**Kick-off: hotel delivery robot**

Hotels want orders taken to guest rooms at night without tying up a porter. We will build an indoor robot that carries two separate orders a trip, rides the lift and docks by itself. It sells through dealers, whose technicians service it on site with hand tools. Plan for 2,000 a year. It is a middle-priced machine: hotels weigh it against wages, so cost matters, but not above reliability.

**Load.** 20 kg, 10 kg per order. Each order may be a bag of 260 x 200 x 180 mm, or a 300 mm wine bottle, standing or lying. Only the right guest may open an order, and it stays locked without power. Half a litre of spilt drink must not reach the electrics.

**Size.** It turns on the spot inside a 620 mm circle, stands no higher than 1,200 mm, and weighs at most 60 kg empty.

**Travel.** 1 m/s on the level, ramps of 5 degrees, lift sills of 15 mm.

**Duty.** 9 hours with 60 % of the time under way. It recharges within 8 hours at our existing 48 V, 2 A dock, whose two contacts stand 135 and 165 mm above the floor.

**People.**
- Empty, it stays up when pushed with 100 N at 1 m height, from any side.
- A moving door presses a hand with no more than 20 N.
- It never drives down a stair.
- A stop button halts all motion without relying on software.
- Without power it stays put on a ramp, yet staff can push it away with a flat battery.

**Our works.** We are a sheet-metal and assembly works, and buy in plastics. The volume doesn't pay for large press tools, and our tumbler takes small pieces only.

**Design reasoning**

**1. What the floor asks**

I size for 60 kg plus 20 kg of orders.
- Ramp: 80 × 9.81 × sin 5° = 68 N, plus about 16 N of rolling drag. On 165 mm tyres that is 84 × 0.0825 / 2 = 3.5 N m a wheel.
- Sill shock: half the weight on one tyre, doubled, is about 800 N.

**2. Turning about its own middle**

The base is a round drum, 546 mm across, with the drive axle through its centre. An axle 150 mm further forward would leave more room for the battery, but the tail would then sweep a circle of about 850 mm. As laid out, the front bumper reaches furthest, about 304 mm from the axis.

**3. Keeping the driven tyres on the floor**

Four castors carry the body. Rigid drive wheels between them would lose grip in any dip, so the wheels hang on a sprung frame. Two independent arms would let the body roll on its springs. A cross member therefore joins them, at the price that a hump under one wheel tilts the robot.
- The pivot lies 105 mm ahead of the axle and 38 mm above the floor. Braking then takes only 38/105 = 0.36 of its force off the tyres.
- Each spring gives 2.29 N/mm × 36 mm = 82 N. Its lever makes that 82 × 160/105 = 125 N at the tyre, and the frame's weight adds about 35 N.
- Two tyres at 160 N need a friction of 84/320 = 0.26 on the ramp. At full droop each tyre keeps about 78 N, and the need rises to 0.54.
- Travel is 15 mm up and 16 mm down.

**4. Motors in the wheels**

A motor and gearbox end to end would have only 51 mm between swing arm and battery tray. Hub motors need almost none of that room. They give 5 N m rated and 15 N m peak against 3.5 N m, and 116 rpm is 1 m/s.

The 15 mm shaft is the slim piece in this path: 800 N × 49 mm on its flatted, hollow section (246 mm³) gives 159 MPa, before the notch where the flats end. With that and fatigue counted, its steel must be agreed with the maker. The rotor runs on it in two 6002 bearings.

Spring-applied brakes hold 8 N m against 2.8 N m on the ramp. A button lifts them electrically. With a flat battery, a handle under the rim lifts both by cable.

**5. Sills, stairs and pushes**

A 75 mm wheel in front hangs 5 mm off the floor. I allow for a 20 mm sill: this wheel lifts the nose by 15 mm, which raises the front castors about 12 mm and leaves them a step of 8 mm. It needs a push of 30/22.5 = 1.33 times its load. An acetal roller stops a backward tilt.

The chassis is 5 mm S355 plate. I estimate 285 to 315 MPa beside the castor wells if a 20 mm sill is hit at full speed, which S235 would not survive. S355 yields at 355 MPa, so the strains must be measured and fatigue worked out.

Two rangefinders watch the floor 620 mm ahead of the axle, 474 mm beyond the front castors' contact. With friction 0.6 the tyres brake with 158 N, so 80 kg stops in 253 mm, after 100 mm of delay. Down a 5-degree ramp the total is about 550 mm, so the controller limits the speed there to 0.8 m/s, which needs about 370 mm.

**6. A slot for the lidar**

On the roof a lidar would look over suitcases. It sits in a slot from 350 to 381 mm, open over 206 degrees. The upper body therefore stands on four spacers with M6 screws. A 100 N push at 1 m puts 65 N m on them, or up to 262 N a screw when it comes aslant.

**7. Two cabins, four leaves**

The cabins are stacked, with doors at the back, since lidar, camera and service hatch take the front. The tightest doorway is 240 wide and 182 mm high. Standing wine bottles would need some 118 mm more in each cabin, which takes the robot past 1,300 mm. They travel lying down, on a floor 318 mm long.

One full-width leaf would save two drives, but would swing twice as far into the guest's way. Each leaf has a worm gear motor, limited to 1.4 N m, and a coupling that slips at 2 N m. At the edge, 130 mm out, these are 11 and 15 N. A sprung bolt locks each leaf, and power only draws it.

Each liner is a closed tub. To its sill it would be only 9 mm deep and hold about 0.8 litres, so a lip at the back makes it 33 mm deep. The divider stands on this lip, between guides 3 mm high. Notched to reach down over the lip, it couldn't be taken out, since the rail above leaves it only 1.5 mm of lift.

**8. Energy and stopping**

The pack holds 48 V × 12 Ah = 576 Wh. Estimated draw is 87 W under way and 12 W parked, so the mean is 57 W, and nine tenths of the pack last 9.1 hours.

The stop button's two contacts each drop a relay in the drive supply, which also feeds the doors. Either contact drops a third relay that shuts the brakes.

**9. Leads past moving pieces**

Motor leads hang in loops beside the swing arms. One trunk passes behind the lidar's field, and two risers climb beside the rear posts. Leads to the rear drum and top cover have service loops, so they are unplugged with the cover held off.

**10. Making 2,000 a year**

- **Chassis, decks, tray, ballast, brackets:** laser-cut and, where needed, bent. Inside bends equal the sheet thickness. The chassis, decks and other large sheets don't fit our tumbler, so their edges are brushed by hand. The decks are 2 mm aluminium 5052.
- **Door arms, lock keepers, motor plates:** 8,000 to 16,000 a year, and small, so stamping tools pay.
- **Posts, swing arms, cross member, axle blocks:** sawn 6061 bar with drilled and tapped holes.
- **Door shafts:** turned, then milled.
- **Shells, doors, pods:** moulded ABS, painted, with walls of 2.5 to 3.5 mm, draft, and rounded inside corners. One leaf moulding serves all four places.
- **Liners:** moulded ASA. **Lenses:** polycarbonate.
- **Bought:** hub motors with brakes, castors, battery, door motors, couplings, locks, bumper foam, sensors, computers and display.

**11. Building and servicing**

1. Fit forks, sensors and castors to the chassis, then base posts and spring rails.
2. Pin the swing frame while it hangs slack. The droop screw then draws the springs in.
3. Screw down the ballast plates, fit tray and electronics shelf, slide the battery in from behind and strap it.
4. Close the base with its plate and lidar. Bolt on the floor plate with its posts and the navigation computer.
5. Stack lower deck, cabin and doors, middle deck, second cabin and top deck.
6. Lower the shells over the frame. Fit top cover, rear panel, drums and hatch.

For a new battery, the rear drum and one strap come off, and the leads of the rear floor light and tail cliff sensors, which cross its way, are unplugged. A door motor comes out on its own plate while its leaf stays in. Both jobs need only hex keys.

**12. Check against the brief**

- **Turning circle:** met, about 609 mm over the front bumper.
- **Height:** met, 1,076 mm.
- **Mass:** to be weighed. Against a budget of 48 kg, I estimate 53.2 kg of detailed pieces, 5.5 kg of ballast, 0.1 kg of bumper and 0.8 kg of leads, together 59.6 kg. That leaves 0.4 kg for the contact edges and the estimate's error, which is too little, so pieces must be lightened before release.
- **Payload:** 10 kg a cabin, together about 50 N on each of the four posts; to be tested with sill shocks.
- **Bag:** fits as drawn with the cabin's removable divider taken out, 180 mm through a doorway of 182 mm. The tolerances of decks, liner and bolts must still be added up. **Wine bottle:** met lying, missed standing. Two cabins that tall make 1,312 mm, so I ask the buyer whether lying is enough.
- **Speed:** met; 1 m/s takes 116 rpm, and 200 W at 5 N m is 382 rpm.
- **Ramp:** motor torque met; grip at full droop to be tested.
- **Sill:** to be tested, forward only. Loaded, I expect the rear castors to need about 0.3 m/s of run-up.
- **Running time:** not shown. The 9.1 hours rest on an estimated draw, and a pack worn by 2% falls short, so it needs more capacity or a lower draw.
- **Charging:** met by calculation. About 1.75 A reaches the pack, so 12 Ah takes 6.9 hours. The charging strips lie at the dock's 135 and 165 mm.
- **Push:** to be tested. Without ballast, I estimate that it would fall at 114 N forward and 108 N sideways, but at 93 to 97 N backward or aslant. Three steel plates under the battery tray add what is missing: with a lever of 93 / 520 = 0.18 m, their 5.5 kg give 9.7 N m, so about 103 N. That is too close to rely on until the ballasted robot has been tilted. If it falls short, heavy pieces must sit lower, as the mass limit allows no more ballast.
- **Door force:** met at the free edge, with 15 N where the coupling slips. Missed near the hinge: within 70 mm of it even the motor's limit presses with more than 20 N. A soft contact edge beside the hinge, on both faces of each leaf, must reverse the motor below 20 N, to be tested. Still to be worked out are a lead that stands the hinge's swing, and an edge that clears the jamb, which is only 2 mm away.
- **Locked orders:** bolts hold without power. Each leaf has one bolt, at one end, so a hard pull at the other end twists it; to be tested. How the robot knows the right guest must still be worked out.
- **Spill:** met at rest on the level; to be tested on a ramp and when the robot moves off, since the liquid then runs toward the sill. Without its lip, the tub would hold only about 0.3 litres beside a watertight bag, and 0.13 litres without a bag going up a 5-degree ramp, and the rest would run toward the locks and door drives. With 33 mm at the back and 19 mm on average, the ramp leaves 318 × 74 × 19 mm = 0.45 litres beside the bag and 0.08 litres in front of it, together about 0.5 litres. Nothing is left for moving off uphill, so a gutter past locks and drives has to be designed.
- **Stairs:** to be tested, with the ramp speed limit.
- **Stop button, parking brake, pushing by hand:** provided for; to be tested on every robot.
- **Cost:** not costed. Four door drives are the first place to look.

One more weak spot: the collision strips have almost no travel, so the range sensors must stop the robot first. A 30 mm foam bumper backs the front strip, and tests of its blow must set the speed near people.

The model that follows doesn't have the contact edges or the spill gutter yet. They hold up its release, and so do the mass, the running time, the way to know the right guest, the tilting test and the buyer's answer on the bottle.

design.py (build123d, millimetres) builds the pieces and their assembly, and ends with product, the parts list, where each made piece names the folder of its shop programs. Part 1 of 5:

FILE: design.py
"""Hotel delivery robot: a round base on two sprung, braked hub wheels and four castors, under a body with two cabins and four powered doors.
X points forward, Y left and Z up, from the floor between the drive wheels."""

import math
from functools import cache

from build123d import *


SIDES = (1, -1)  # left, right
UP = (Align.CENTER, Align.CENTER, Align.MIN)
DOWN = (Align.CENTER, Align.CENTER, Align.MAX)
CLEAR = {3: 3.4, 4: 4.5, 5: 5.5, 6: 6.6, 8: 9}  # clearance hole for each metric screw
PITCH = {3: 0.5, 4: 0.7, 5: 0.8, 6: 1, 8: 1.25}
CLINCH_HOLE = {3: 4.2, 4: 5.4, 5: 6.4}
BUTTON_HEAD = {3: (5.7, 1.65), 4: (7.6, 2.2), 5: (9.5, 2.75), 6: (10.5, 3.3), 8: (14, 4.4)}  # across, high
NUT = {3: (5.5, 2.4), 4: (7, 3.2), 6: (10, 5.2), 8: (13, 6.8)}  # across flats, high
LOCK_COLLAR = {4: 1.8, 6: 1.8, 8: 2.4}
CLINCH_BODY = {4: 7.9, 5: 8.7}
PILOT = {2.9: 2.3, 3.5: 2.8}  # pilot hole for each tapping screw
WALL = 3  # moulded shells
BODY_WALL = 3.5  # the two tall shells and the hatch
THIN_WALL = 2.5  # smaller mouldings
DRAFT = 1
EDGE_DRAFT = 0.6
SHUT_OFF = 3  # the lean of faces where a mould's halves shut on each other
CORNER_R, THIN_CORNER_R = 1.5, 1.2  # inside corners between moulded walls
SEAM = 0.6
LAP = (5, 1.4)  # the lip by which one shell enters the next: length, thickness
BRACKET_LEG, BRACKET_W, BRACKET_T, BRACKET_HOLE = 24, 16, 2, 16  # the angles that tie shells to the frame

# Drum and waist
DRUM_R = 273
DRUM_Z = 60
SHOULDER_Z = 292
SHOULDER_TOP = (263, 344)  # radius, height
SLOT_Z = (350, 381)  # the lidar looks out between these
SLOT_END_X = -58
CREST_R = 259
LIP_R = 254
WAIST_R = 256
BODY_Z = 402
SPRUE_HOLE = 8  # the waist ring fills from the middle of its floor, and the sprue is drilled out
STRIP_Z = (72, 88)
STRIP_T, STRIP_HALF = 1.5, 88  # thickness, degrees each way
BUMPER_T, BUMPER_Z = 30, (70, 98)  # foam between the drum and the front strip
DRUM_LUGS = [(x, s * y) for x, y in ((246, 84), (152, 208)) for s in SIDES]  # lower screws of the front shell
FRONT_TIE, REAR_TIE_X = (100, 226), -252  # where the shells' upper screws meet their brackets
DRUM_RIB_Z, DRUM_RIB_X, DRUM_RIB = (192, 280), 80, 8
CHARGE_X = -262  # floor of the charging recess
CHARGE_RECESS = (124, 140, 180)  # width, height, centre height
CONTACT = (100, 14, 1.5)
CONTACT_Z = (135, 165)
CONTACT_STUD_Y = 38
SWITCH_AT, DOCK_EYE_AT, SOCKET_AT = (-32, 215), (0, 215), (32, 215)  # y, z

# Body: height, half width at the middle of a face, radius at a corner, half angle of a face's arc
LOWER_ROWS = [(BODY_Z, 256, 256, 38), (480, 233, 254.8, 26), (560, 215, 253.5, 15.5), (640, 202.5, 252.2, 8), (714, 195, 251, 4)]
UPPER_ROWS = [(741, 195, 251, 4), (1061, 199, 255.6, 4)]
BELT_Z = (LOWER_ROWS[-1][0], UPPER_ROWS[0][0])
BELT_ROWS = [(BELT_Z[0], 195, 251, 4), (BELT_Z[1], 195.4, 251.4, 4)]
SHELL_END_X = -180  # the shells end here, and the rear panel begins
RIM_Z = 1042  # top of the shell at the back
RIM_KNEE_X = -110
RIM_SLOPE = 9.6
HATCH_W, HATCH_Z, HATCH_GAP = 320, 425, 1.5
SILL_R = 245.5  # just inside the top edge of the hatch's sill
TONGUE_HALF, REBATE = 12, 6  # the hatch's tongue, and the flange that it shuts against
GATE_ANGLES = (0, 90, -90)  # each tall shell fills from the foot of its three faces
KEEPER_X, KEEPER_T, CATCH_Z = 188, 2, 690  # the hatch is screwed to this face, at this height
HATCH_SWITCH_Z, HATCH_MAGNET_X = 612, 195  # its magnet faces a Hall switch on the left keeper
GUIDE_FLOOR = 2
LUG_IN, LUG_W = 170, 16  # shell lugs: inner edge, width
SIDE_SCREW, FRONT_SCREW = (85, 176), (177, 90)
BELT_SCREWS = [(a * SIDE_SCREW[0], b * SIDE_SCREW[1]) for a in SIDES for b in SIDES] + [(FRONT_SCREW[0], s * FRONT_SCREW[1]) for s in SIDES]
VISOR = (128, 108, 962)  # camera tab: width at the rim, width and height at its foot
LENS_WINDOW = (20, 17, 977.5)  # width, height, centre height
COLLAR = [(72, 984), (156, 950)]  # crease beside the camera tab: y, z
COLLAR_BEAD = 6  # its run round the tab
EYE = (92, 54, 12)  # oval sensor cover: width, height, depth
EYE_X = 197
EYE_SCREW_Y = 31
EYE_EAR_X = 192.3  # the camera's ears lie behind the light guide

# Top cover and display
COVER_BAND = 7
SCREEN = (136, 190)
SCREEN_AT = (17, 0, 1052)
SCREEN_SLOPE = 11.5
GLASS = (168, 222, 1.5)
DISPLAY_CASE = (150, 204, 10)
SIDE_SLOPE, FRONT_SLOPE, REAR_SLOPE = 17, 21, 13

# Side pods
POD_X = -16
POD_BASE = (190, 88, 924, 1028)  # y, radius, height of the round's centre, height of the top edge at POD_X
POD_FACE = (240, 55, 914, 953)
POD_SLOPE = 15  # the top edge falls toward the front
POD_LIGHT = (92, 28)
POD_SCREWS = [(POD_X - 68, 965), (POD_X + 68, 950), (POD_X - 30, 858)]  # x, z
POD_CABLE = (POD_X - 14, 915)
POD_CAMERA = (POD_X + 18, 229.5, 906)  # middle of its seat
POD_CAMERA_TILT, POD_CAMERA_PITCH = 25, 14
WINDOW_GATE, LIGHT_GATE = (55, 203, 922), (24.5, 203, 985)
POD_LAND = 1.6  # the window's slanted edges are cut back so far, and end 0.7 thick
POD_RIM = 0.8  # its flanks end square to the shell over this height
POD_DRAW = (1.2, 1.85)  # how far its flanks and its top draw in for each mm of wall

# Rear panel and doors
REAR_X = -221
REAR_HALF = 180
REAR_Z = 520
REAR_CORNER = 20
CHIN_HALF, CHIN_CORNER, CHIN_Z = 157.5, 16, 441  # the frame's narrower foot, round the lower door drives
LEDGE_Z, LEDGE_FALL = 470, 5  # the round body is cut back to the doors above this height; degrees
DECK_Z = (476, 724, 972)
DECK_T = 2
DECK_PITCH = DECK_Z[1] - DECK_Z[0]
HINGE_X, HINGE_Y = -201, 131
LEAF_R = 19
LEAF_END = 13  # from each deck to the leaf
LEAF_H = DECK_PITCH - DECK_T - 2 * LEAF_END
DOOR_GAP = 2
DOOR_OPEN = 95
JAMB_X, JAMB_Y = HINGE_X - 2, HINGE_Y + LEAF_R + DOOR_GAP  # the jamb's bevel runs out at 45 degrees from here, so no groove closes on a finger
PANEL_SEAM = 1  # above and below the panel
PANEL_HOLE, WELL_D = 5.5, 9.2  # its M4 screws let it shift 0.75 each way
PANEL_SCREW_Z = (585, 790, 935)
STOP_Z, RELEASE_Y = 1008, 31  # stop button, and the brake release beside it
VENT_Z = 436  # air enters here, passes the computers, and is blown through the cabins and out round the leaves
SPEAKER_Y, SPEAKER_PITCH = 66, 33

# Upper frame
POST = 20
POST_X, POST_Y = (150, -160), 160
POSTS = [(x, s * POST_Y) for x in POST_X for s in SIDES]
PLATE_T = 3
FLOOR_Z = 400  # underside of the floor plate
FLOOR_R = 250.3
RING_SCREWS = [(215, 0), (-215, 0), *[(a * 100, b * 195) for a in SIDES for b in SIDES]]
TRUNK_AT = (-150, 0)
PILLAR_AT, PILLAR_L, COVER_SLIDE = (100, 120), 40, 8  # the cover's front pillars slide back into keyholes
COVER_BRACKET_Y, COVER_BRACKET_Z = 96, 1040
BASE_POST_X, BASE_POST_Y = 75, 112
BASE_POSTS = [(a * BASE_POST_X, b * BASE_POST_Y) for a in SIDES for b in SIDES]
BASE_Z = 343  # underside of the base plate
SPACER_D = 20
PIN_D, PIN_L, PIN_OUT, PIN_AT = 3, 12, 3.5, 6  # spring pins: one clocks each post, the others carry shelf and decks until they are screwed
SLIP = 0.25  # between a flange and its post
DECK_X = (-216, 158)
DECK_WING = (-173, 152.8)  # the wider end that carries the doors: x, y
DECK_FLANGE, DECK_SCREW = 28, 18  # a flange's depth, and its screw's
FLANGE_END_X = POST_X[1] - POST / 2 - 1.5  # where the rear panel's flanges end
HEADER_HALF, HEADER_Z = 106, 1036  # the top deck's rear flange, which carries buttons and speakers
LIP_HALF, LIP_OUT, LIP_RELIEF = 105, 10, 4  # the middle deck's lips: half length, reach past the side screws, slot at each end
RISER_AT = (-132, 157.5)  # where the trunk passes the top deck
LEAD_HOLE = (20, 15)  # a grommet that passes the plugs: hole, bore
LEAD_SLOT = (11, 5)  # depth and width of the open slots for the door sensors' leads
TOP_CAMERA = (166.5, 21.5, 40)  # root of its bracket's tab, distance up the tab, degrees below level: it sees the floor from 240 ahead of the drum
TOP_CAMERA_PITCH, LENS_PITCH = 45, 25
CAMERA_SCREWS = [(143, s * 20) for s in SIDES]
# Two rangefinders look out through the lidar slot at the floor 620 ahead of the axle and 300 to each side: outside the tyres, and 475 ahead of the castors.
RANGEFINDER, RANGEFINDER_TURN = (176, 22, 40), 26  # as for the top camera; degrees to each side
RANGEFINDER_PITCH, BEAM_WINDOW = 24, (21, 26)
RANGEFINDER_SCREWS = [(160, s * 10) for s in SIDES]

# Cabins
LINER_X, LINER_Y = (-178, 154), 144
LINER_FLOOR, SILL_Z, LIP_Z, LINER_TOP = 6, 15, 39, DECK_PITCH - 5  # the floor is a flat, closed tub, 33 deep to its lip
SEAL_H, JAMB_SEAL_L = 6, LINER_TOP - 11
LINER_SILL = (-205.5, 100)  # x, half width
LINER_FEET, FOOT_D = [(x, s * 95) for x in (115, -140) for s in SIDES], 4.4
FOOT_HOLES = (6, 5)  # the rear pair places the liner at the doors; the front pair has room for the moulding's length
LINER_RIBS = (-168, 137)  # from x, to x
DIVIDER = (-207, 146, DECK_PITCH - 54, 4)  # from x, to x, height, thickness
DIVIDER_X, DIVIDER_Z = sum(DIVIDER[:2]) / 2, LIP_Z + DIVIDER[2] / 2
MAGNET_D, MAGNET_T, MAGNET_L = 10, 3, 20  # discs, and the divider's blocks
FLAT_HALL = (12, 18, 3)  # it senses through its thickness
FLARE = (-194, 16, 5)  # mouth of the divider's grooves and rail: x, length, spread each side
SHOE_X, SHOE_Z, LIP_GUIDE = 114, 54, 3  # the divider bridges the tub, from guides at the lip to a shoe at the front wall
RAIL_END, RAIL_DEPTH, RAIL_BOX, RAIL_WALL = -60, 18, 11.5, 2
FAN_Z, FAN_PITCH = 190, 50  # 60 mm fan
LAMP_X, LAMP_SCREW_Y = -35, 80
LAMP = (30, 180, 10)
FAN_T, CLIP_REACH, CLIP_WALL = 15, 12, 1.2

# Door drives
SHAFT_D, JOURNAL_D, MOTOR_SHAFT_D = 12, 8, 6
SHAFT_HALF = (DECK_PITCH - DECK_T) / 2 - 1
BEARING_H, BEARING_FLANGE, BEARING_PITCH = 10.5, 6.5, 31
SHOULDER_AT = SHAFT_HALF + 1 - BEARING_H - 0.2
COUPLING_D, COUPLING_L = 22, 26
COUPLING_Z, COUPLING_BORE = -SHAFT_HALF, 9  # its foot, and how far the motor's shaft enters it
STUB_Z, STUB_L, STUB_FLAT = COUPLING_Z + COUPLING_L, 11, 3.5  # the shaft's end in the coupling
SET_SCREWS = [(MOTOR_SHAFT_D / 2 - 0.5, COUPLING_Z + 5), (STUB_FLAT, STUB_Z - 6)]  # axis to the flat, z
FLAT_X, ARM_Z, ARM_T, ARM_W, ARM_PITCH = -4.5, 60, 2.5, 32, 12
LEAF_SCREW_Y = (-32, -82)
LEAF_RIM_X = -9
MOTOR_HOLES = [(x, s * 9) for x in (25, -8) for s in SIDES]  # from the hinge
MOTOR_PLATE_T, MOTOR_BOSS_HOLE = 2, 11
MOTOR_PLATE = [(-13, -14, 3), (-3, -14, 2), (-3, -30, 4), (30, -30, 4), (30, 14, 3), (-13, 14, 3)]  # corners from the left hinge, with their radii
PLATE_SCREWS = [(5, -23), (18, -23)]  # beside the coupling, so that a motor comes out while its leaf stays in
LEAF_MAGNET = (THIN_WALL - LEAF_R + MAGNET_D / 2, 12 - HINGE_Y, LEAF_H / 2 - 4.3)  # its middle, from the hinge; it lies flat, right over its switch
HALL_REACH, HALL_HEAD = 13, (7, 8)  # from the switch's screw to the middle of its head; the head's width and height
SHUT_SENSOR = (HINGE_X + LEAF_MAGNET[0] + HALL_REACH, HINGE_Y + LEAF_MAGNET[1])  # its screw
LOCK_AT, LOCK_D, LOCK_FLAT = (-194, 33), 16, 7  # M16 x 1 barrel, axis to its flat
LOCK_BODY, LOCK_BARREL = (19, 15), 11  # behind the deck: across, long; height in the cabin
BOLT_D, BOLT_TIP, BOLT_STROKE = 6, 22, 7
STRIKE_Z, STRIKE_W, STRIKE_NOSE, STRIKE_HOLE = 16.5, 20, 9, 8  # the keeper's flange: over the deck, wide, past the bolt, hole
STRIKE_SCREW_Z, STRIKE_H, STRIKE_SCREW_HOLE = (13.5, 29.5), 36, 4  # heights from the flange's underside
STRIKE_X = HINGE_X + FLAT_X - ARM_T - LOCK_AT[0]  # its back, from the bolt

# Running gear
STEEL_T = 4
CHASSIS_Z, CHASSIS_R = DRUM_Z + WALL, 268
CHASSIS_T = 5  # one diameter of thread for its M5 screws
CHASSIS_TOP = CHASSIS_Z + CHASSIS_T
WHEEL_D, WHEEL_W, TRACK = 165, 45, 460
AXLE_D, AXLE_FLATS = 15, 12
BRAKE_D, BRAKE_W = 80, 25
LEVER_Y, LEVER_R, LEVER_T, LEVER_LIFT, LEVER_LUG = -36, 52, 3, 12, (28, 34)  # a brake's hand release: plane, arm, thickness, degrees, heights of the cable's stop
FREEWHEEL_AT, FREEWHEEL_CASE, FREEWHEEL_PITCH = (-110, 180), (36, 14), 48  # under the chassis, behind the left wheel
FREEWHEEL_L, FREEWHEEL_TURN, FREEWHEEL_NECK = 90, 60, (18, 12)  # 20 N on the handle pulls both cables 11 mm with 60 N each
SWING_Y, SWING_W, SWING_H = 166, 30, 24
SWING_X = (-75, 118)
PIVOT_X, PIVOT_Z = 105, 38  # low, so that braking takes only 0.36 of its force off the tyres
SWING_Z = PIVOT_Z - SWING_H / 2  # the arm's underside
SWING_TOP = SWING_Z + SWING_H
PIVOT_D, BUSH_D = 10, 12
SWING = 8.5  # degrees each way
CROSS_X, CROSS_W, CROSS_H, CROSS_SCREW = 50, 40, 20, 12  # the member that makes both arms swing as one, so the body can't roll on its springs
DROOP_RING = (22, 10)  # across, high
FORK_W, FORK_GAP, FORK_SCREW = 34, SWING_W + 2.6, 9  # the lock nut draws the fork in to set the side play
CAP_W, CAP_H, CAP_SCREW = 46, 24, 16
CAP_Z = (WHEEL_D - AXLE_FLATS) / 2  # the axle's lower flat
SPRING_X = -55
SPRING = {"wire": 2.8, "outer": 32, "active_coils": 11, "free_length": 111, "fitted_length": 75}  # 82 N: with the swing frame's weight, 160 N on each tyre
SEAT_D, SEAT_T, SPIGOT_D, SPIGOT_H, SEAT_PIN = 34, 3, 24, 6, 8
GUIDE_L, BUFFER_H = 33, 15
RAIL_Z = SWING_TOP + 2 * SEAT_T + SPRING["fitted_length"]
RAIL_SCREW_Z, MOTOR_CLIP_Z = 150, 192
ROLLER_X, ROLLER_D, ROLLER_L, ROLLER_LIFT = -249, 45, 52, 5  # off the floor until the robot tilts
ROLLER_Z = ROLLER_LIFT + ROLLER_D / 2
ROLLER_FORK_W, ROLLER_GAP, ROLLER_SCREW = 24, ROLLER_L + 0.6, 11
SILL_WHEEL_X, SILL_WHEEL_D, SILL_WHEEL_W, SILL_WHEEL_ROOM = 233, 75, 25, 5  # a 20 mm sill meets it 22.5 under its axle, and takes a push of 1.33 times its load
SILL_WHEEL_Z = ROLLER_LIFT + SILL_WHEEL_D / 2
SILL_FORK_X, SILL_FORK_W, SILL_FORK_SCREW = 171, 46, 14
CASTOR_X, CASTOR_Y, CASTOR_WELL = 176, 95, 63
CASTORS = [(a * CASTOR_X, b * CASTOR_Y) for a in SIDES for b in SIDES]
CASTOR_D, CASTOR_H, CASTOR_TRAIL = 75, 100, 30
CASTOR_HOLES = (51.5, 61.5)
BRIDGE_W, BRIDGE_LEG, BRIDGE_FOOT, BRIDGE_MITRE = 76, 152, 186, 26
BRIDGE_SCREWS = [(x, s * 174) for x in (-24, 4) for s in SIDES]  # from the castors' line

# Battery and electronics
BATTERY = (165, 198, 78)
BATTERY_Z, BATTERY_PLUG_Z = 110, 132  # it slides out backward over the castors
TRAY_T, TRAY_HALF, PAD_T = 2, 80, 2.5
TRAY_SCREWS = [(a * 50, b * 92) for a in SIDES for b in SIDES]
BALLAST, BALLAST_SCREWS = (165, 150, 10), [(a * 74, b * 62) for a in SIDES for b in SIDES]  # three plates under the tray, 5.5 kg in all
STRAP_SCREW_Z = 168
SHELF_Z, SHELF_X = 232, (-175, 145)
BOARD_T, BOARD_EDGE, STANDOFF_L = 1.6, 5, 10
POWER_BOARD, DOOR_BOARD, MOTION_BOARD = (130, 180), (70, 110), (110, 80)
POWER_AT, MOTION_AT, DOOR_BOARD_AT = (-103, 0), (15, 168), (-85, 0)
MODULES = {  # x and y of the middle, size along x and y, height, screws along x and y
    "servo": (88, 0, 97, 150, 31, 70, 140), "imu": (0, 0, 36, 50, 14, 0, 41), "navigation": (65, 0, 110, 160, 45, 80, 150),
    "radio": (0, -165, 90, 60, 22, 0, 50), "screen": (45, 0, 100, 150, 22, 80, 140)}
LIDAR_X, LIDAR_D, LIDAR_PITCH = 212, 64, 56
SONAR_X, SONAR_Y, SONAR_PITCH = 243, 43, 30
CLIFF_PITCH, CLIFF_H = 20, 14
CLIFF_AT = {"tail": (-248, 64), "tyre": (-106, TRACK / 2)}  # behind castors and tyres; the robot backs at 0.2 m/s, and stops from that in 30
CLIFFS = [(x, s * y) for x, y in CLIFF_AT.values() for s in SIDES]
GLOW_X, CHASSIS_LEAD_X = (110, -203), (130, -223)  # floor lights, and the grommets for the leads from under the chassis
FLANGE_T, SOCKET_H = 2, 4  # a module's feet and its sockets
FLANK_SOCKETS = {"navigation": 33}  # their height; the other modules have theirs on top
PLUGS = {  # where each lead is plugged in, from the middle of its board or module
    "power": {"battery": (-51, 54), "dock": (-56, 26), "socket": (-56, 6), "switch": (-56, -16), "rear strip": (-56, -40), "rear light": (-56, -54), "drive": (51, 54), "servo": (57, 24),
              "imu": (57, 6), "left sonar": (57, -11), "right sonar": (57, -26), "front strip": (57, -42), "front light": (57, -54), "trunk": (-21, -65),
              "release": (-45, 81), "freewheel": (24, -45), "left brake": (40, 81), "right brake": (29, 81), "dock eye": (-38, -81),
              "left tyre cliff": (-14, -81), "right tyre cliff": (2, -81), "left tail cliff": (18, -81), "right tail cliff": (34, -81)},
    "motion": {"trunk": (-15, -31), "lower doors": (-47, 0), "upper doors": (-30, 32), "navigation": (47, -14), "hatch": (48, 5), "right rangefinder": (48, 19), "left rangefinder": (30, 33)},
    "door": {"supply": (0, 47), "stop": (-8, -47), "screen": (9, -47), "left motor": (-28, 31), "left shut": (-28, 15), "divider": (-28, 0), "right shut": (-28, -15), "right motor": (-28, -31),
             "lamp": (28, 31), "left light": (28, 15), "fan": (28, 0), "right light": (28, -15), "left lock": (28, -27), "right lock": (28, -38)},
    "servo": {"supply": (-36, 32), "bus": (-36, 10), "left motor": (-10, 52), "right motor": (-10, -52)},
    "imu": {"bus": (0, 0)},
    "navigation": {"lidar": (-20, 73), "riser": (-20, -73), "motion": (20, 73), "radio": (20, -73)},
    "radio": {"bus": (25, 0)},
    "screen": {"riser": (-37, -48), "standby": (-37, -30), "left speaker": (-37, 12), "right speaker": (-37, -12), "left antenna": (-19, 26), "middle antenna": (-19, 0), "right antenna": (-19, -26),
               "display": (0, 0), "left pod": (0, 50), "right pod": (0, -50), "top camera": (37, 38), "waist camera": (37, -38)}}


# ---------------------------------------------------------------- Shapes that the shells share


def tan(angle):
    return math.tan(math.radians(angle))


def polar(r, angle):
    return Vector(r * math.cos(math.radians(angle)), r * math.sin(math.radians(angle)))


def slab(x=(-400, 400), y=(-400, 400), z=(0, 1200)):
    return Solid.make_box(x[1] - x[0], y[1] - y[0], z[1] - z[0], Plane((x[0], y[0], z[0])))


def prism(corners, way):
    return Solid.extrude(Face(Wire.make_polygon(corners)), Vector(way))


def turned(profile):
    """A solid round Z from (radius, height) corners."""
    return Solid.revolve(Face(Wire.make_polygon([(r, 0, z) for r, z in profile])), 360, Axis.Z)


def peg(d, length, at, way, draft=DRAFT):
    """A drafted boss or core pin: d at its tip, growing along way."""
    return Solid.make_cone(d / 2, d / 2 + length * tan(draft), length, Plane(at, z_dir=way))


def under(shape, point, normal, inset=0):
    """What lies behind a plane of the shape."""
    normal = Vector(normal).normalized()
    return shape.split(Plane(Vector(point) - normal * inset, z_dir=normal), Keep.BOTTOM)


def creases(part, shortest, turn, hollow=True):
    """Edges of that length or more, at which the skin turns by between so many degrees: inside corners, or else outside ones."""
    normals, found = {}, ShapeList()
    for face in part.faces():
        for edge in face.edges().filter_by(lambda edge: edge.length >= shortest):
            normals.setdefault(edge, []).append(face.normal_at(edge @ 0.5))
    for edge, (first, *second) in normals.items():
        if second and turn[0] < first.get_angle(second[0]) < turn[1] and part.is_inside(edge @ 0.5 + (first - second[0]).normalized() * 0.05) == hollow:
            found.append(edge)
    return found


def section(z, face, corner, angle, inset=0):
    """The body's outline: four face arcs and four corner arcs, tangent to each other."""
    s, c = math.sin(math.radians(angle)), math.cos(math.radians(angle))
    step = (corner - face) / ((math.sqrt(2) - 1) * s - 1 + c)
    centre, radius = step * s, face - inset - step * (s + 1 - c)
    u, v, diagonal = centre + radius * c, centre + radius * s, (corner - inset) / math.sqrt(2)
    arcs = [Edge.make_three_point_arc((u, -v, z), (face - inset, 0, z), (u, v, z)), Edge.make_three_point_arc((u, v, z), (diagonal, diagonal, z), (v, u, z))]
    return Wire([arc.rotate(Axis.Z, 90 * k) for k in range(4) for arc in arcs])


@cache
def lower_body(inset=0):
    return Solid.make_loft([section(*row, inset) for row in LOWER_ROWS])


@cache
def upper_body(inset=0):
    return Solid.make_loft([section(*row, inset) for row in UPPER_ROWS], ruled=True)


@cache
def belt_body(inset=0):
    return Solid.make_loft([section(*row, inset) for row in BELT_ROWS], ruled=True)


def upper_face(across, z, inset=0):
    """How far out a face of the upper shell lies, at that height and that far from its middle."""
    (z0, face0, corner0, angle), (z1, face1, corner1, _) = UPPER_ROWS
    share, s, c = (z - z0) / (z1 - z0), math.sin(math.radians(angle)), math.cos(math.radians(angle))
    face, corner = face0 + (face1 - face0) * share, corner0 + (corner1 - corner0) * share
    radius = face + (corner - face) / ((math.sqrt(2) - 1) * s - 1 + c) * (c - s)
    return face - radius + math.sqrt((radius - inset) ** 2 - across**2)


def rim_z(x):
    return RIM_Z - max(x - RIM_KNEE_X, 0) * tan(RIM_SLOPE)


def above_rim(lift=0):
    """All that lies over the joint between the upper shell and the top cover."""
    return prism([(x, -400, z + lift) for x, z in [(-400, RIM_Z), (RIM_KNEE_X, RIM_Z), (400, rim_z(400)), (400, 1200), (-400, 1200)]], (0, 800, 0))


def visor_notch(gap=0):
    top, foot, z = VISOR
    rim = rim_z(UPPER_ROWS[1][1])
    return prism([(185, y, h) for y, h in [(-foot / 2 - gap, z - gap), (0, z + 4 - gap), (foot / 2 + gap, z - gap), (top / 2 + gap + 2, rim + 5), (-top / 2 - gap - 2, rim + 5)]], (30, 0, 0))


def belt_lugs(z, thickness, places=BELT_SCREWS):
    """Flat lugs that run from each belt screw out into the wall."""
    spans = [((LUG_IN, 200), (y - LUG_W / 2, y + LUG_W / 2)) if x > LUG_IN else ((x - LUG_W / 2, x + LUG_W / 2), sorted((math.copysign(LUG_IN, y), math.copysign(200, y)))) for x, y in places]
    return [slab(x, y, (z, z + thickness)) for x, y in spans]


def hatch_zone(gap=0):
    top = HATCH_W / 2 + gap
    foot = top - (BELT_Z[0] - HATCH_Z) * tan(EDGE_DRAFT)
    return prism([(100, y, z) for y, z in [(-foot, HATCH_Z - gap), (foot, HATCH_Z - gap), (top, BELT_Z[0]), (top, 800), (-top, 800), (-top, BELT_Z[0])]], (300, 0, 0))


def hatch_opening():
    """The way in, between the flanges behind the hatch."""
    low, top = HATCH_Z + REBATE, HATCH_W / 2 - REBATE
    foot = top - (BELT_Z[0] - low) * tan(SHUT_OFF)
    return prism([(100, y, z) for y, z in [(-foot, low), (foot, low), (top, BELT_Z[0]), (-top, BELT_Z[0])]], (300, 0, 0))


def behind_shells(gap=0):
    """All that lies behind the joint between the shells and the rear panel."""
    belt, lean = sum(BELT_Z) / 2, 400 * tan(EDGE_DRAFT)
    return prism([(x - gap, -400, z) for x, z in [(SHELL_END_X - lean, belt - 400), (SHELL_END_X, belt), (SHELL_END_X - lean, belt + 400), (-400, belt + 400), (-400, belt - 400)]], (0, 800, 0))


# ---------------------------------------------------------------- Drum and waist


@cache
def drum():
    """The wall all round: skirt, shoulder, the lip that lies over the base plate, and the lidar slot."""
    (top_r, top_z), (low, high), base_top = SHOULDER_TOP, SLOT_Z, BASE_Z + PLATE_T
    with BuildPart() as wall:
        with BuildSketch(Plane.XZ):
            Polygon((DRUM_R, DRUM_Z + 1), (DRUM_R, SHOULDER_Z), SHOULDER_TOP, (WAIST_R + 1, high - SEAM), (WAIST_R + 1 - WALL, high - SEAM), (CREST_R, low), (LIP_R, low - 1), (LIP_R, base_top + 1.2),
                    (top_r - WALL - 0.4, base_top + 0.2), (DRUM_R - WALL, SHOULDER_Z - 0.3), *[(DRUM_R - WALL - 0.2, z) for z in DRUM_RIB_Z[::-1]], (DRUM_R - WALL, DRUM_Z), align=None)
        revolve(axis=Axis.Z)
        with BuildPart(mode=Mode.SUBTRACT):
            with BuildSketch(Plane.XZ):
                with BuildLine():
                    Polyline((CREST_R, low), (LIP_R, low), (LIP_R, high), (DRUM_R, high), (DRUM_R, top_z), SHOULDER_TOP)
                    RadiusArc(SHOULDER_TOP, (CREST_R, low), -8)
                make_face()
            revolve(axis=Axis.Z)
            split(bisect_by=Plane.YZ.offset(SLOT_END_X))
        inner = DRUM_R - WALL
        for z in DRUM_RIB_Z:  # ribs, which end where they would lose their draft
            add(turned([(inner - DRUM_RIB, z - 0.6), (inner + 1, z - 0.95), (inner + 1, z + 0.95), (inner - DRUM_RIB, z + 0.6)]) - slab(x=(-DRUM_RIB_X, DRUM_RIB_X)))
        with Locations(Plane.YZ * Location((0, sum(STRIP_Z) / 2))):  # the collision strips' plugs pass here
            Hole(6)
    return wall.part


def drum_laps(gap=0):
    """The front shell's lips at the side seams; with a gap, their rebates in the rear shell."""
    (length, thick), (top_r, top_z) = LAP, SHOULDER_TOP
    inner = [(DRUM_R - WALL + 0.1, DRUM_Z + 4 - gap), (DRUM_R - WALL + 0.1, SHOULDER_Z - 0.3), (top_r - WALL + 0.3, top_z - 1 + gap)]

    def outline(x, s, draft):
        corners = [(r + thick + gap - draft, z) for r, z in inner] + [(r + draft - 5 * gap, z) for r, z in reversed(inner)]
        return Wire.make_polygon([(x, s * r, z) for r, z in corners])

    return [Solid.make_loft([outline(1, s, 0), outline(-length - gap, s, 0.1)], ruled=True) for s in SIDES]


def shoulder(inset):
    return turned([(0, SHOULDER_Z), (DRUM_R - inset, SHOULDER_Z), (SHOULDER_TOP[0] - inset, SHOULDER_TOP[1]), (0, SHOULDER_TOP[1])])


def screw_well(seat, length, grow=0, way=-1):
    """A boss that sinks an M4 screw into a shell at the back or the front, to bear on seat."""
    return peg(WELL_D + 4 + grow, length, seat, (way, 0, 0), 0.5)


def well_bores(seat, length, way=-1):
    return [peg(WELL_D, length, Vector(seat) + (way * THIN_WALL, 0, 0), (way, 0, 0), 0.5), peg(PANEL_HOLE, THIN_WALL, seat, (way, 0, 0))]


def drum_lugs(way):
    """Slotted lugs under the chassis; the shell slides on under its screws."""
    with BuildPart() as lugs:
        with BuildSketch(Plane.XY.offset(DRUM_Z)):
            for x, y in DRUM_LUGS:
                low, high = (-30 if y < 0 else -7), (30 if y > 0 else 7)
                Polygon(*[(way * (x + u), y + v) for u, v in [(-5, low), (45, low - 1), (45, high + 1), (-5, high)][::way]], align=None)
                Polygon(*[(way * (x + u), y + v) for u, v in [(-6, -2.5), (0, -2.25), (0, 2.25), (-6, 2.5)][::way]], align=None, mode=Mode.SUBTRACT)
                with Locations((way * x, y)):
                    Circle(CLEAR[4] / 2, mode=Mode.SUBTRACT)
            Circle(DRUM_R - WALL + 0.2, mode=Mode.INTERSECT)
        extrude(amount=WALL, dir=(0, 0, 1))
    return lugs.part


def make_front_drum():
    with BuildPart() as shell:
        add(drum())
        split(bisect_by=Plane.YZ.offset(SEAM / 2))
        add([drum_lugs(1), *drum_laps()])
        for s in SIDES:  # bosses for inserts
            tip = Vector(FRONT_TIE[0], s * FRONT_TIE[1], BASE_Z - BRACKET_HOLE)
            add(peg(9, 60, tip, (1, 0, 0), 0.5) & shoulder(WALL / 2))
            add([Solid.make_cylinder(2.5, 10, Plane(tip, z_dir=(1, 0, 0))), peg(3.6, 45, tip + (50, 0, 0), (-1, 0, 0), 0.5) & shoulder(WALL - 0.4)], mode=Mode.SUBTRACT)
    return shell.part


def charge_recess(inset=0):
    width, height, z = CHARGE_RECESS
    with BuildPart() as recess:
        with BuildSketch(Plane((CHARGE_X + inset, 0, z), (0, 1, 0), (-1, 0, 0))):
            RectangleRounded(width + 2 * inset, height + 2 * inset, 10 + inset)
        extrude(amount=20, taper=-5)
    return recess.part


def make_rear_drum():
    with BuildPart() as shell:
        add(drum())
        split(bisect_by=Plane.YZ.offset(-SEAM / 2), keep=Keep.BOTTOM)
        add(drum_lugs(-1))
        add(drum_laps(0.2), mode=Mode.SUBTRACT)
        add(charge_recess(WALL) & Solid.make_cylinder(DRUM_R - WALL / 2, SHOULDER_Z))
        add(charge_recess(), mode=Mode.SUBTRACT)
        fillet(creases(shell.part, 10, (60, 120)).filter_by(lambda edge: edge.bounding_box().max.X < CHARGE_X + 1), CORNER_R)  # round the recess
        tie = (REAR_TIE_X, 0, BASE_Z - BRACKET_HOLE)
        add(screw_well(tie, 20) & shoulder(1))
        add(well_bores(tie, 20), mode=Mode.SUBTRACT)
        with BuildSketch(Plane.YZ.offset(CHARGE_X)):
            with Locations(*[(s * CONTACT_STUD_Y, z) for s in SIDES for z in CONTACT_Z]):
                Circle(CLEAR[3] / 2)
            with Locations(SWITCH_AT):
                Circle(10.1)  # 20 mm round rocker switch
            with Locations(SOCKET_AT, DOCK_EYE_AT):
                Circle(8.1)  # GX16 socket, M16 sensor
        extrude(amount=WALL, mode=Mode.SUBTRACT)
        add(peg(27, 1, (CHARGE_X + WALL - 1, *SWITCH_AT), (1, 0, 0), 30), mode=Mode.SUBTRACT)  # the switch snaps behind 2 mm
    return shell.part


def waist_lap(gap=0):
    """The lower shell's lip; with a gap, its rebate in the waist ring."""
    (length, thick), inner = LAP, WAIST_R - BODY_WALL + 0.5
    foot = BODY_Z - length - gap
    return turned([(inner - 5 * gap, BODY_Z + 0.5), (inner + 0.1 - 5 * gap, foot), (inner + thick + gap, foot), (inner + thick + 0.1 + gap, BODY_Z + 0.5)])


def make_waist_ring():
    """The slot's ceiling, with the wall that closes the neck behind the lidar."""
    low, neck = SLOT_Z[1], [(SLOT_END_X, 240), (90, 135), (140, 40)]
    line = neck + [(x, -y) for x, y in reversed(neck)]
    with BuildPart() as ring:
        with BuildSketch(Plane.XZ):
            with BuildLine():
                FilletPolyline((0, low), (WAIST_R, low), (WAIST_R + 0.4, BODY_Z), radius=5)
                Line((WAIST_R + 0.4, BODY_Z), (WAIST_R + 0.4 - WALL, BODY_Z))
                FilletPolyline((WAIST_R + 0.4 - WALL, BODY_Z), (WAIST_R - WALL, low + WALL), (0, low + WALL), radius=2)
                Line((0, low + WALL), (0, low))
            make_face()
        revolve(axis=Axis.Z)
        add(waist_lap(0.2), mode=Mode.SUBTRACT)
        for z, half in ((low, 1.2), (BASE_Z + PLATE_T + 1, 0.8)):  # neck wall
            with BuildSketch(Plane.XY.offset(z)):
                Polygon(*[(x + half * 1.4, y) for x, y in line], *[(x - half * 1.4, y - math.copysign(half, y)) for x, y in reversed(line)], align=None)
        loft(ruled=True)
        fillet(creases(ring.part, 1, (80, 100)).filter_by_position(Axis.Z, low - 0.1, low + 0.1), THIN_CORNER_R)
        for x, y in RING_SCREWS:
            add(peg(7, FLOOR_Z - low - 1, (x, y, FLOOR_Z), (0, 0, -1)))
            add(peg(PILOT[3.5] - 0.2, FLOOR_Z - low - WALL, (x, y, low + WALL), (0, 0, 1), 0.5), mode=Mode.SUBTRACT)
        with Locations(Plane.XY.offset(low + WALL)):
            with Locations(*BASE_POSTS):
                Cylinder(SPACER_D / 2 + 0.5, WALL, align=DOWN, mode=Mode.SUBTRACT)
            with Locations(TRUNK_AT):
                Cylinder(20, WALL, align=DOWN, mode=Mode.SUBTRACT)
            Cylinder(SPRUE_HOLE / 2, WALL, align=DOWN, mode=Mode.SUBTRACT)
        extrude(beam_windows(low + WALL / 2), WALL / 2, both=True, mode=Mode.SUBTRACT)
    return ring.part


# ---------------------------------------------------------------- Body shells


def make_lower_shell():
    screws, back = BELT_SCREWS[:4], lower_body(BODY_WALL + THIN_WALL + 0.2)
    with BuildPart() as shell:
        add(lower_body())
        add(lower_body(BODY_WALL).cut(hatch_zone(HATCH_GAP + 3) - slab(y=(-TONGUE_HALF - 1, TONGUE_HALF + 1)), *belt_lugs(BELT_Z[0] - WALL, WALL, screws)), mode=Mode.SUBTRACT)
        add(back & hatch_zone(HATCH_GAP + 4), mode=Mode.SUBTRACT)  # leaves a flange behind the hatch's edge
        add([hatch_zone(HATCH_GAP) - lower_body(BODY_WALL + 0.2), hatch_opening()], mode=Mode.SUBTRACT)
        add(waist_lap())
        pad = prism([(WAIST_R - u, -4, BODY_Z + v) for u, v in [(5.2, -LAP[0]), (2, -LAP[0]), (2, 1), (4, 9), (5.3, 9)]], (0, 8, 0))
        add([pad.rotate(Axis.Z, angle) for angle in GATE_ANGLES])  # they take the mould's gates
        add(behind_shells(), mode=Mode.SUBTRACT)
        with Locations(*[(x, y, BELT_Z[0]) for x, y in screws]):
            Cylinder(CLEAR[4] / 2, WALL, align=DOWN, mode=Mode.SUBTRACT)
    return shell.part


def hatch_seats():
    return [(KEEPER_X, s * FRONT_SCREW[1], CATCH_Z) for s in SIDES]


def make_hatch():
    """Its foot stands between the sill and the shell's flange, and two sunk screws hold its top."""
    with BuildPart() as hatch:
        add(lower_body())
        add(lower_body(BODY_WALL), mode=Mode.SUBTRACT)
        add(hatch_zone() & slab(z=(0, BELT_Z[0] - HATCH_GAP)), mode=Mode.INTERSECT)
        with BuildSketch(Plane.YZ.offset(KEEPER_X)):  # clears the sensor cover
            with Locations((0, sum(BELT_Z) / 2)):
                Ellipse(EYE[0] / 2 + HATCH_GAP, EYE[1] / 2 + HATCH_GAP)
        extrude(amount=20, mode=Mode.SUBTRACT)
        for seat in hatch_seats():
            add(screw_well(seat, 12, way=1) & lower_body(BODY_WALL / 2))
            add(well_bores(seat, 12, 1), mode=Mode.SUBTRACT)
        magnet = Vector(HATCH_MAGNET_X, FRONT_SCREW[1], HATCH_SWITCH_Z)
        add(peg(MAGNET_D + 4, 10, magnet + (0.5, 0, 0), (1, 0, 0)) & lower_body(BODY_WALL / 2))
        add(peg(MAGNET_D + 0.1, MAGNET_T, magnet + (MAGNET_T, 0, 0), (-1, 0, 0)), mode=Mode.SUBTRACT)
        with BuildSketch(Plane.XZ):  # tongue behind the sill
            Polygon((SILL_R - 2.5, HATCH_Z - 8), (SILL_R - 0.5, HATCH_Z - 8), (SILL_R - 0.5, HATCH_Z), (SILL_R + 1, HATCH_Z + 0.2), (SILL_R + 1, HATCH_Z + 3), (SILL_R - 2.5, HATCH_Z + 2.8), align=None)
        extrude(amount=TONGUE_HALF, both=True)
    return hatch.part


def camera_notch():
    low, high = BELT_Z[0] + GUIDE_FLOOR, BELT_Z[1]
    return prism([(188, y, z) for y, z in [(-21, low), (21, low), (22, high), (-22, high)]], (12, 0, 0))


def make_light_guide():
    (low, high), floor = BELT_Z, GUIDE_FLOOR
    with BuildPart() as guide:
        add(belt_body())
        add(belt_body(THIN_WALL) & slab(z=(low + floor, high)), mode=Mode.SUBTRACT)
        fillet(creases(guide.part, 1, (80, 100)), THIN_CORNER_R)
        add(belt_body(10).cut(*belt_lugs(low, floor)), mode=Mode.SUBTRACT)
        add(behind_shells(), mode=Mode.SUBTRACT)
        add(slab(x=(-400, 0), y=(-POST_Y, POST_Y)), mode=Mode.SUBTRACT)  # its floor passes the decks' wings and the jamb seals
        for x, y in BELT_SCREWS:  # spacer bosses
            add(peg(8, high - low - floor, (x, y, high), (0, 0, -1), 0.5))
            add(peg(CLEAR[4], high - low, (x, y, low), (0, 0, 1), 0.5), mode=Mode.SUBTRACT)
        add(camera_notch(), mode=Mode.SUBTRACT)
        with Locations(*[Plane((200, s * EYE_SCREW_Y, sum(BELT_Z) / 2), z_dir=(1, 0, 0)) for s in SIDES]):
            Cylinder(CLEAR[3] / 2, 10, align=DOWN, mode=Mode.SUBTRACT)
    return guide.part


def eye_dome(inset=0):
    width, height, depth = EYE
    with BuildPart() as dome:
        for x, (w, h) in ((0, (width, height)), (depth * 0.55, (width - 10, height - 8)), (depth - inset, (width - 36, height - 24))):
            with BuildSketch(Plane((EYE_X + x, 0, sum(BELT_Z) / 2), (0, 1, 0), (1, 0, 0))):
                Ellipse(w / 2 - 1.3 * inset, h / 2 - 1.3 * inset)
        loft()
    return dome.part


def make_sensor_cover():
    z, seat = sum(BELT_Z) / 2, EYE_X - 2
    with BuildPart() as cover:
        add(eye_dome())
        add(eye_dome(2), mode=Mode.SUBTRACT)
        for s in SIDES:
            add(peg(6, EYE[2] + 2, (seat, s * EYE_SCREW_Y, z), (1, 0, 0)) & eye_dome(1).fuse(slab(x=(0, EYE_X))))
            add(peg(PILOT[2.9] - 0.1, 9, (seat + 9, s * EYE_SCREW_Y, z), (-1, 0, 0), 0.5), mode=Mode.SUBTRACT)
        with BuildSketch(Plane((EYE_X + EYE[2], 0, z), (0, 1, 0), (1, 0, 0))):
            Circle(9)
            with GridLocations(30, 0, 2, 1):
                Circle(3)
        extrude(amount=-4, mode=Mode.SUBTRACT)
    return cover.part


def make_upper_shell():
    (y0, z0), (y1, z1) = COLLAR
    with BuildPart() as shell:
        add(upper_body())
        for s in SIDES:  # raised collar
            add(upper_body(-0.8) & prism([(185, s * y, z) for y, z in [(VISOR[0] / 2 - 6, z0), (y0, z0), (y1, z1), (y1 + 1, 1000), (VISOR[0] / 2 - 6, 1000)]], (30, 0, 0)))
        add(upper_body(-0.8) & visor_notch(COLLAR_BEAD))
        add(upper_body(BODY_WALL).cut(*belt_lugs(BELT_Z[1], WALL)), mode=Mode.SUBTRACT)
        add(above_rim(), mode=Mode.SUBTRACT)
        add(behind_shells(), mode=Mode.SUBTRACT)
        add(visor_notch(SEAM), mode=Mode.SUBTRACT)
        with Locations(*[(x, y, BELT_Z[1]) for x, y in BELT_SCREWS]):
            Cylinder(CLEAR[4] / 2, WALL, align=UP, mode=Mode.SUBTRACT)
        with BuildSketch(Plane.XZ):  # pod screws and leads
            with Locations(*POD_SCREWS):
                Circle(2)
            with Locations(POD_CABLE):
                Circle(6)
        extrude(amount=220, both=True, mode=Mode.SUBTRACT)
    return shell.part


# ---------------------------------------------------------------- Side pods


def pod_outline(y, radius, centre, top):
    corner = lambda way: (POD_X + way * radius, y, top - way * radius * tan(POD_SLOPE))
    left, right = (POD_X - radius, y, centre), (POD_X + radius, y, centre)
    return Wire([Edge.make_three_point_arc(left, (POD_X, y, centre - radius), right), Edge.make_line(right, corner(1)), Edge.make_line(corner(1), corner(-1)), Edge.make_line(corner(-1), left)])


@cache
def pod_body(inset=0):
    """The left pod's outer form."""
    rows = [POD_BASE, POD_FACE]
    grown = [(y, r - POD_DRAW[0] * inset, centre, top - POD_DRAW[1] * inset) for y, r, centre, top in rows]
    with BuildPart() as body:
        add(Solid.make_loft([pod_outline(*row) for row in grown], ruled=True))
        if inset > 0:
            split(bisect_by=Plane.XZ.offset(inset - POD_FACE[0]))
        fillet([edge for edge in body.edges() if edge.center().Y > POD_BASE[0] + 1 and (edge.center().Y > POD_FACE[0] - 4 or edge.center().Z > POD_BASE[2] + 5)], 5 - inset)
    return body.part


def pod_facet():
    """The plane of the pod's sloping top, at the middle of its light."""
    low, high = Vector(POD_X, POD_FACE[0], POD_FACE[3]), Vector(POD_X, POD_BASE[0], POD_BASE[3])
    along = Vector(1, 0, -tan(POD_SLOPE))
    return Plane(low + (high - low) * 0.45, along, along.cross(low - high))


def pod_light_zone(grow=0):
    """A drafted prism across the pod, through the outline of its light."""
    with BuildPart() as zone:
        for y in (-8, 8):
            out = grow - y * tan(DRAFT)
            with BuildSketch(Plane(Pos(0, y, 0) * pod_facet().location)):
                RectangleRounded(POD_LIGHT[0] + 2 * out, POD_LIGHT[1] + 2 * out, 4 + out)
        loft(ruled=True)
    return zone.part

def pod_window_zone(grow=0):
    """A drafted prism across the pod, through the curved slit on its forward flank."""
    _, radius, centre, _ = POD_FACE
    inner, outer, top, foot = radius + 5 - grow, radius + 18 + grow, centre + 17 + grow, centre - 66 - grow
    with BuildPart() as zone:
        with BuildSketch(Plane.XZ.offset(-POD_BASE[0] - 5)):
            for r, lift, mode in ((outer, 8, Mode.ADD), (inner, 2, Mode.SUBTRACT)):
                with Locations((POD_X, centre + lift + 20)):
                    SlotCenterToCenter(40, 2 * r, rotation=90, mode=mode)
            Polygon((POD_X + 12 - grow, foot), (POD_X + 100, foot), (POD_X + 100, top), (POD_X + 12 - grow, top), align=None, mode=Mode.INTERSECT)
        extrude(amount=-50, taper=0.7)
    return zone.part


def pod_camera_seats():
    across = polar(POD_CAMERA_PITCH / 2, 90 - POD_CAMERA_TILT)
    return [Vector(POD_CAMERA) + Vector(across.X, 0, across.Y) * s for s in SIDES]


def feather_edges(part):
    """Where the window's sides run out at a slant in the pod's flank."""
    return creases(part, 5, (140, 180), hollow=False).filter_by_position(Axis.Y, POD_BASE[0] + 12, POD_FACE[0])


@cache
def make_left_pod():
    with BuildPart() as pod:
        add(pod_body() - upper_body(-POD_RIM))
        add(Solid.extrude(pod.faces().sort_by(Axis.Y)[0], Vector(0, -2 * POD_RIM, 0)))
        add(pod_body(THIN_WALL), mode=Mode.SUBTRACT)
        for x, z in POD_SCREWS:
            add(peg(6.4, 50, (x, POD_BASE[0], z), (0, 1, 0), 0.6) & pod_body(THIN_WALL / 2))
            add(peg(PILOT[3.5] - 0.3, 30, (x, POD_BASE[0] + 30, z), (0, -1, 0), 0.55) & pod_body(THIN_WALL - 0.3), mode=Mode.SUBTRACT)
        for seat in pod_camera_seats():
            add(peg(5.6, POD_FACE[0] - seat.Y - 1, seat, (0, 1, 0)))
            add(peg(PILOT[2.9], 8.5, seat + Vector(0, 8.5, 0), (0, -1, 0), 0.5), mode=Mode.SUBTRACT)
        add(upper_body(), mode=Mode.SUBTRACT)
        add(pod_window_zone(), mode=Mode.SUBTRACT)
        chamfer(feather_edges(pod.part), POD_LAND)
        add(pod_light_zone(), mode=Mode.SUBTRACT)
    return pod.part


def make_right_pod():
    with BuildPart() as pod:
        add(make_left_pod().mirror(Plane.XZ))
    return pod.part


def pod_insert(zone, gate):
    """A lens that fills an opening of the pod, with a flange that is bonded behind the wall."""
    with BuildPart() as lens:
        add((pod_body() & zone(-0.2)) - pod_body(THIN_WALL))
        add((pod_body(THIN_WALL) & zone(2)) - pod_body(THIN_WALL + 1))
        add(peg(3, 12, gate, (0, 1, 0)) & pod_body(THIN_WALL + 0.5))  # gate pad
    return lens.part


@cache
def make_left_pod_window():
    with BuildPart() as lens:
        add(pod_insert(pod_window_zone, WINDOW_GATE))
        chamfer(feather_edges(lens.part), POD_LAND)
    return lens.part


def make_right_pod_window():
    with BuildPart() as lens:
        add(make_left_pod_window().mirror(Plane.XZ))
    return lens.part


@cache
def make_left_pod_light():
    return pod_insert(pod_light_zone, LIGHT_GATE)


def make_right_pod_light():
    with BuildPart() as lens:
        add(make_left_pod_light().mirror(Plane.XZ))
    return lens.part


# ---------------------------------------------------------------- Rear panel and top cover


def rear_box(inset, low, high=RIM_Z - PANEL_SEAM, side=REAR_HALF, corner=REAR_CORNER):
    """The door frame's outer form; its sides and underside lean out toward the shells."""
    depth = SHELL_END_X - REAR_X + 10
    with BuildPart() as box:
        with BuildSketch(Plane.XY.offset(low - 1)) as plan:
            half = side - inset
            Polygon((REAR_X + inset, 1 - half), (REAR_X + depth, -half), (REAR_X + depth, half), (REAR_X + inset, half - 1), align=None)
            fillet(plan.vertices().group_by(Axis.X)[0], corner - inset)
        extrude(amount=high - low + 1, dir=(0, 0, 1))
        split(bisect_by=Plane((REAR_X, 0, low), z_dir=(tan(DRAFT), 0, 1)))
    return box.part


@cache
def door_frame(inset=0):
    return rear_box(inset, REAR_Z + inset).fuse(rear_box(inset, CHIN_Z + inset, REAR_Z + 2 * WALL, CHIN_HALF, CHIN_CORNER))


@cache
def round_back(inset=0):
    """The round body, with its ledge under the doors."""
    x, z = REAR_X + inset, LEDGE_Z - inset
    return lower_body(inset) - prism([(u, -400, v) for u, v in [(x, z), (x, 800), (x - 50, 800), (x - 50, z - 50 * tan(LEDGE_FALL))]], (0, 800, 0))


@cache
def rear_room(wall):
    return door_frame(wall).fuse(round_back(wall) & slab(z=(0, REAR_Z - wall)), round_back(wall) & rear_box(wall, REAR_Z - 2 * wall, REAR_Z + 2 * wall))


def jambs(wall=0):
    """The bevels beside each opening; with a wall, the back of them."""
    root, half, zones = JAMB_X + wall * math.sqrt(2), LEAF_H / 2 + DOOR_GAP + wall, []
    for z in DECK_Z[:2]:
        middle, ends = z + (DECK_PITCH - DECK_T) / 2, [(x, half - (x - REAR_X - WALL) * tan(SHUT_OFF)) for x in (root, root - 40)]
        height = prism([(x, -400, middle + s * h) for s in SIDES for x, h in ends[::s]], (0, 800, 0))
        zones += [prism([(root, s * JAMB_Y, 0), (root - 40, s * (JAMB_Y + 40), 0), (root - 40, s * JAMB_Y, 0)], (0, 0, RIM_Z)) & height for s in SIDES]
    return zones


def panel_seats():
    return [(POST_X[1] - POST / 2, s * POST_Y, z) for s in SIDES for z in PANEL_SCREW_Z]


def make_rear_panel():
    depth, flange = POST_X[1] - POST / 2 - REAR_X, DECK_WING[1] + 0.4
    cover_screws = [(s * COVER_BRACKET_Y, COVER_BRACKET_Z - BRACKET_HOLE) for s in SIDES]
    with BuildPart() as panel:
        add(door_frame())
        add(round_back() & slab(z=(BODY_Z + PANEL_SEAM, REAR_Z)))
        add(rear_room(WALL), mode=Mode.SUBTRACT)
        add(behind_shells(SEAM), mode=Mode.INTERSECT)
        fillet(creases(panel.part, 1, (50, 125)), CORNER_R)
        add([jamb & door_frame(1) for jamb in jambs(WALL)])
        fillet(creases(panel.part, 100, (70, 85)).filter_by(lambda edge: abs(edge.center().Y) > JAMB_Y), CORNER_R)
        for s in SIDES:  # flanges that close the cabins' sides
            plan = [(REAR_X + 2, flange), (FLANGE_END_X, flange + 0.45), (FLANGE_END_X, flange + 1.95), (REAR_X + 2, flange + 2.4)]
            add(prism([(x, s * y, LEDGE_Z) for x, y in plan], (0, 0, DECK_Z[2] + DECK_T - LEDGE_Z)) & door_frame(0.5))
        add([screw_well(seat, depth - 1) for seat in panel_seats()])
        add([peg(10, DECK_X[0] - REAR_X - 1, (DECK_X[0], y, z), (-1, 0, 0)) for y, z in cover_screws])  # pads against the top deck
        add([*jambs(), *[bore for seat in panel_seats() for bore in well_bores(seat, depth)]], mode=Mode.SUBTRACT)
        fillet(creases(panel.part, 1, (125, 145)).filter_by(lambda edge: edge.bounding_box().size.X > depth / 2), WALL / 3)  # between wells and flanges
        with BuildSketch(Plane.YZ.offset(REAR_X)):  # door openings
            with Locations(*[(0, z + (DECK_PITCH - DECK_T) / 2) for z in DECK_Z[:2]]):
                Rectangle(2 * JAMB_Y, LEAF_H + 2 * DOOR_GAP)
        extrude(amount=JAMB_X - REAR_X, mode=Mode.SUBTRACT)
        with BuildSketch(Plane.YZ.offset(REAR_X)):  # buttons and speaker slots
            add(holes((32, [(0, STOP_Z)]), (20, [(RELEASE_Y, STOP_Z)]), (PANEL_HOLE, cover_screws)))
            with Locations(*[(s * SPEAKER_Y, STOP_Z) for s in SIDES]):
                with GridLocations(0, 5, 1, 5):
                    SlotOverall(24, 2.5)
        extrude(amount=DECK_X[0] - REAR_X, mode=Mode.SUBTRACT)
        with BuildSketch(Plane.YZ.offset(-WAIST_R)):  # air inlet
            with Locations((0, VENT_Z)):
                with GridLocations(68, 7, 3, 7):
                    SlotOverall(60, 3)
        extrude(amount=50, mode=Mode.SUBTRACT)
    return panel.part


def cover_outline(z, inset):
    """The shell's top outline in front, drawn out over the door frame behind."""
    arcs = section(z, *UPPER_ROWS[1][1:], inset).edges()
    kept = [arc for arc in arcs if arc.center().X > -1]
    end = max((v.center() for arc in kept for v in arc.vertices() if v.X < 0), key=lambda p: p.Y)
    x, y = REAR_X + inset, REAR_HALF - inset
    for s in SIDES:
        start, knee, foot = Vector(end.X, s * end.Y, z), Vector(x + 17, s * (y + 3), z), Vector(x, s * (REAR_HALF - REAR_CORNER), z)
        kept += [Edge.make_line(start, knee), Edge.make_tangent_arc(knee, (knee - start).normalized(), foot)]
    return Wire(kept + [Edge.make_line((x, REAR_HALF - REAR_CORNER, z), (x, REAR_CORNER - REAR_HALF, z))])


@cache
def cover_body(inset=0):
    """A low hipped roof round the screen's plane."""
    edge, foot, top = UPPER_ROWS[1][1], VISOR[2] - 6, 1090
    body = Solid.make_loft([cover_outline(foot, inset - 1.2), cover_outline(top, inset + 0.6)], ruled=True)
    facets = [(SCREEN_AT, (tan(SCREEN_SLOPE), 0, 1)), ((edge, 0, rim_z(edge) + COVER_BAND), (tan(FRONT_SLOPE), 0, 1)), ((REAR_X, 0, RIM_Z + COVER_BAND), (-tan(REAR_SLOPE), 0, 1))]
    facets += [((RIM_KNEE_X, s * edge, RIM_Z + COVER_BAND), (slope, s * tan(SIDE_SLOPE), 1)) for s in SIDES for slope in (0, tan(RIM_SLOPE))]
    for point, normal in facets:
        body = under(body, point, normal, inset)
    return body


def screen_plane():
    return Plane(SCREEN_AT, (1, 0, -tan(SCREEN_SLOPE)), (tan(SCREEN_SLOPE), 0, 1))


def display_zone(length, width, depth, radius):
    """An upright prism over an outline that lies depth under the screen's plane."""
    with BuildSketch(screen_plane().offset(-depth)) as outline:
        RectangleRounded(length, width, radius)
    return Solid.extrude(outline.sketch.face(), Vector(0, 0, 30))


def lens_windows():
    """One for each lens of the upper camera, drawn just inside the camera tab."""
    with BuildSketch(Plane((193, 0, LENS_WINDOW[2]), (0, 1, 0), (1, 0, 0))) as windows:
        with GridLocations(LENS_PITCH, 0, 3, 1):
            RectangleRounded(*LENS_WINDOW[:2], 4)
    return windows.sketch


def cover_inserts():
    """On the front pillars, and on the rear brackets."""
    return [(x, s * y, z) for x, y, z in ((*PILLAR_AT, DECK_Z[2] + PILLAR_L), (DECK_X[0] + DECK_T + BRACKET_HOLE, COVER_BRACKET_Y, COVER_BRACKET_Z)) for s in SIDES]


def make_top_cover():
    with BuildPart() as cover:
        add(cover_body())
        add(cover_body(WALL), mode=Mode.SUBTRACT)
        fillet(creases(cover.part, 1, (60, 100)).filter_by_position(Axis.Z, VISOR[2], 1200), CORNER_R)
        add(slab() - above_rim() - visor_notch(), mode=Mode.SUBTRACT)
        add(display_zone(GLASS[0] + 1.4, GLASS[1] + 1, GLASS[2], 8), mode=Mode.SUBTRACT)
        add(display_zone(DISPLAY_CASE[0] + 4, DISPLAY_CASE[1] + 2, 5, 3), mode=Mode.SUBTRACT)
        for x, y, z in cover_inserts():  # bosses
            add(peg(9, 40, (x, y, z), (0, 0, 1), 0.5) & cover_body(WALL / 2))
            add(Solid.make_cylinder(2.5, 10, Plane((x, y, z))), mode=Mode.SUBTRACT)
            add(peg(4, 40, (x, y, z + 49), (0, 0, -1), 0.5) & cover_body(WALL - 0.3), mode=Mode.SUBTRACT)
        for x, s in [(x, s) for x in (-130, 110) for s in SIDES]:  # ribs that hold the shell's rim in line
            rim, inner = rim_z(x), upper_face(x, rim_z(x), BODY_WALL + 0.7)
            rib = [(inner - 10, rim + 20), (inner - 8, rim - 5), (inner - 1, rim - 5), (inner, rim - 2), (inner, rim + 0.5), (inner + 2, rim + 0.5), (inner + 2, rim + 20)]
            wedge = prism([(x + u, -250, rim + v) for u, v in [(-0.7, -5), (0.7, -5), (1, 20), (-1, 20)]], (0, 500, 0))
            add(prism([(x - 2, s * y, z) for y, z in rib], (4, 0, 0)) & wedge & cover_body(WALL / 2))
        extrude(lens_windows(), 12, mode=Mode.SUBTRACT)
    return cover.part


# ---------------------------------------------------------------- Hole patterns and bent sections


def grid(x, y, along, across):
    """The corners of a rectangle round x, y; two places if it has no length."""
    return sorted({(x + a * along / 2, y + b * across / 2) for a in SIDES for b in SIDES})


def board_holes(centre, size):
    return grid(*centre, size[0] - 2 * BOARD_EDGE, size[1] - 2 * BOARD_EDGE)
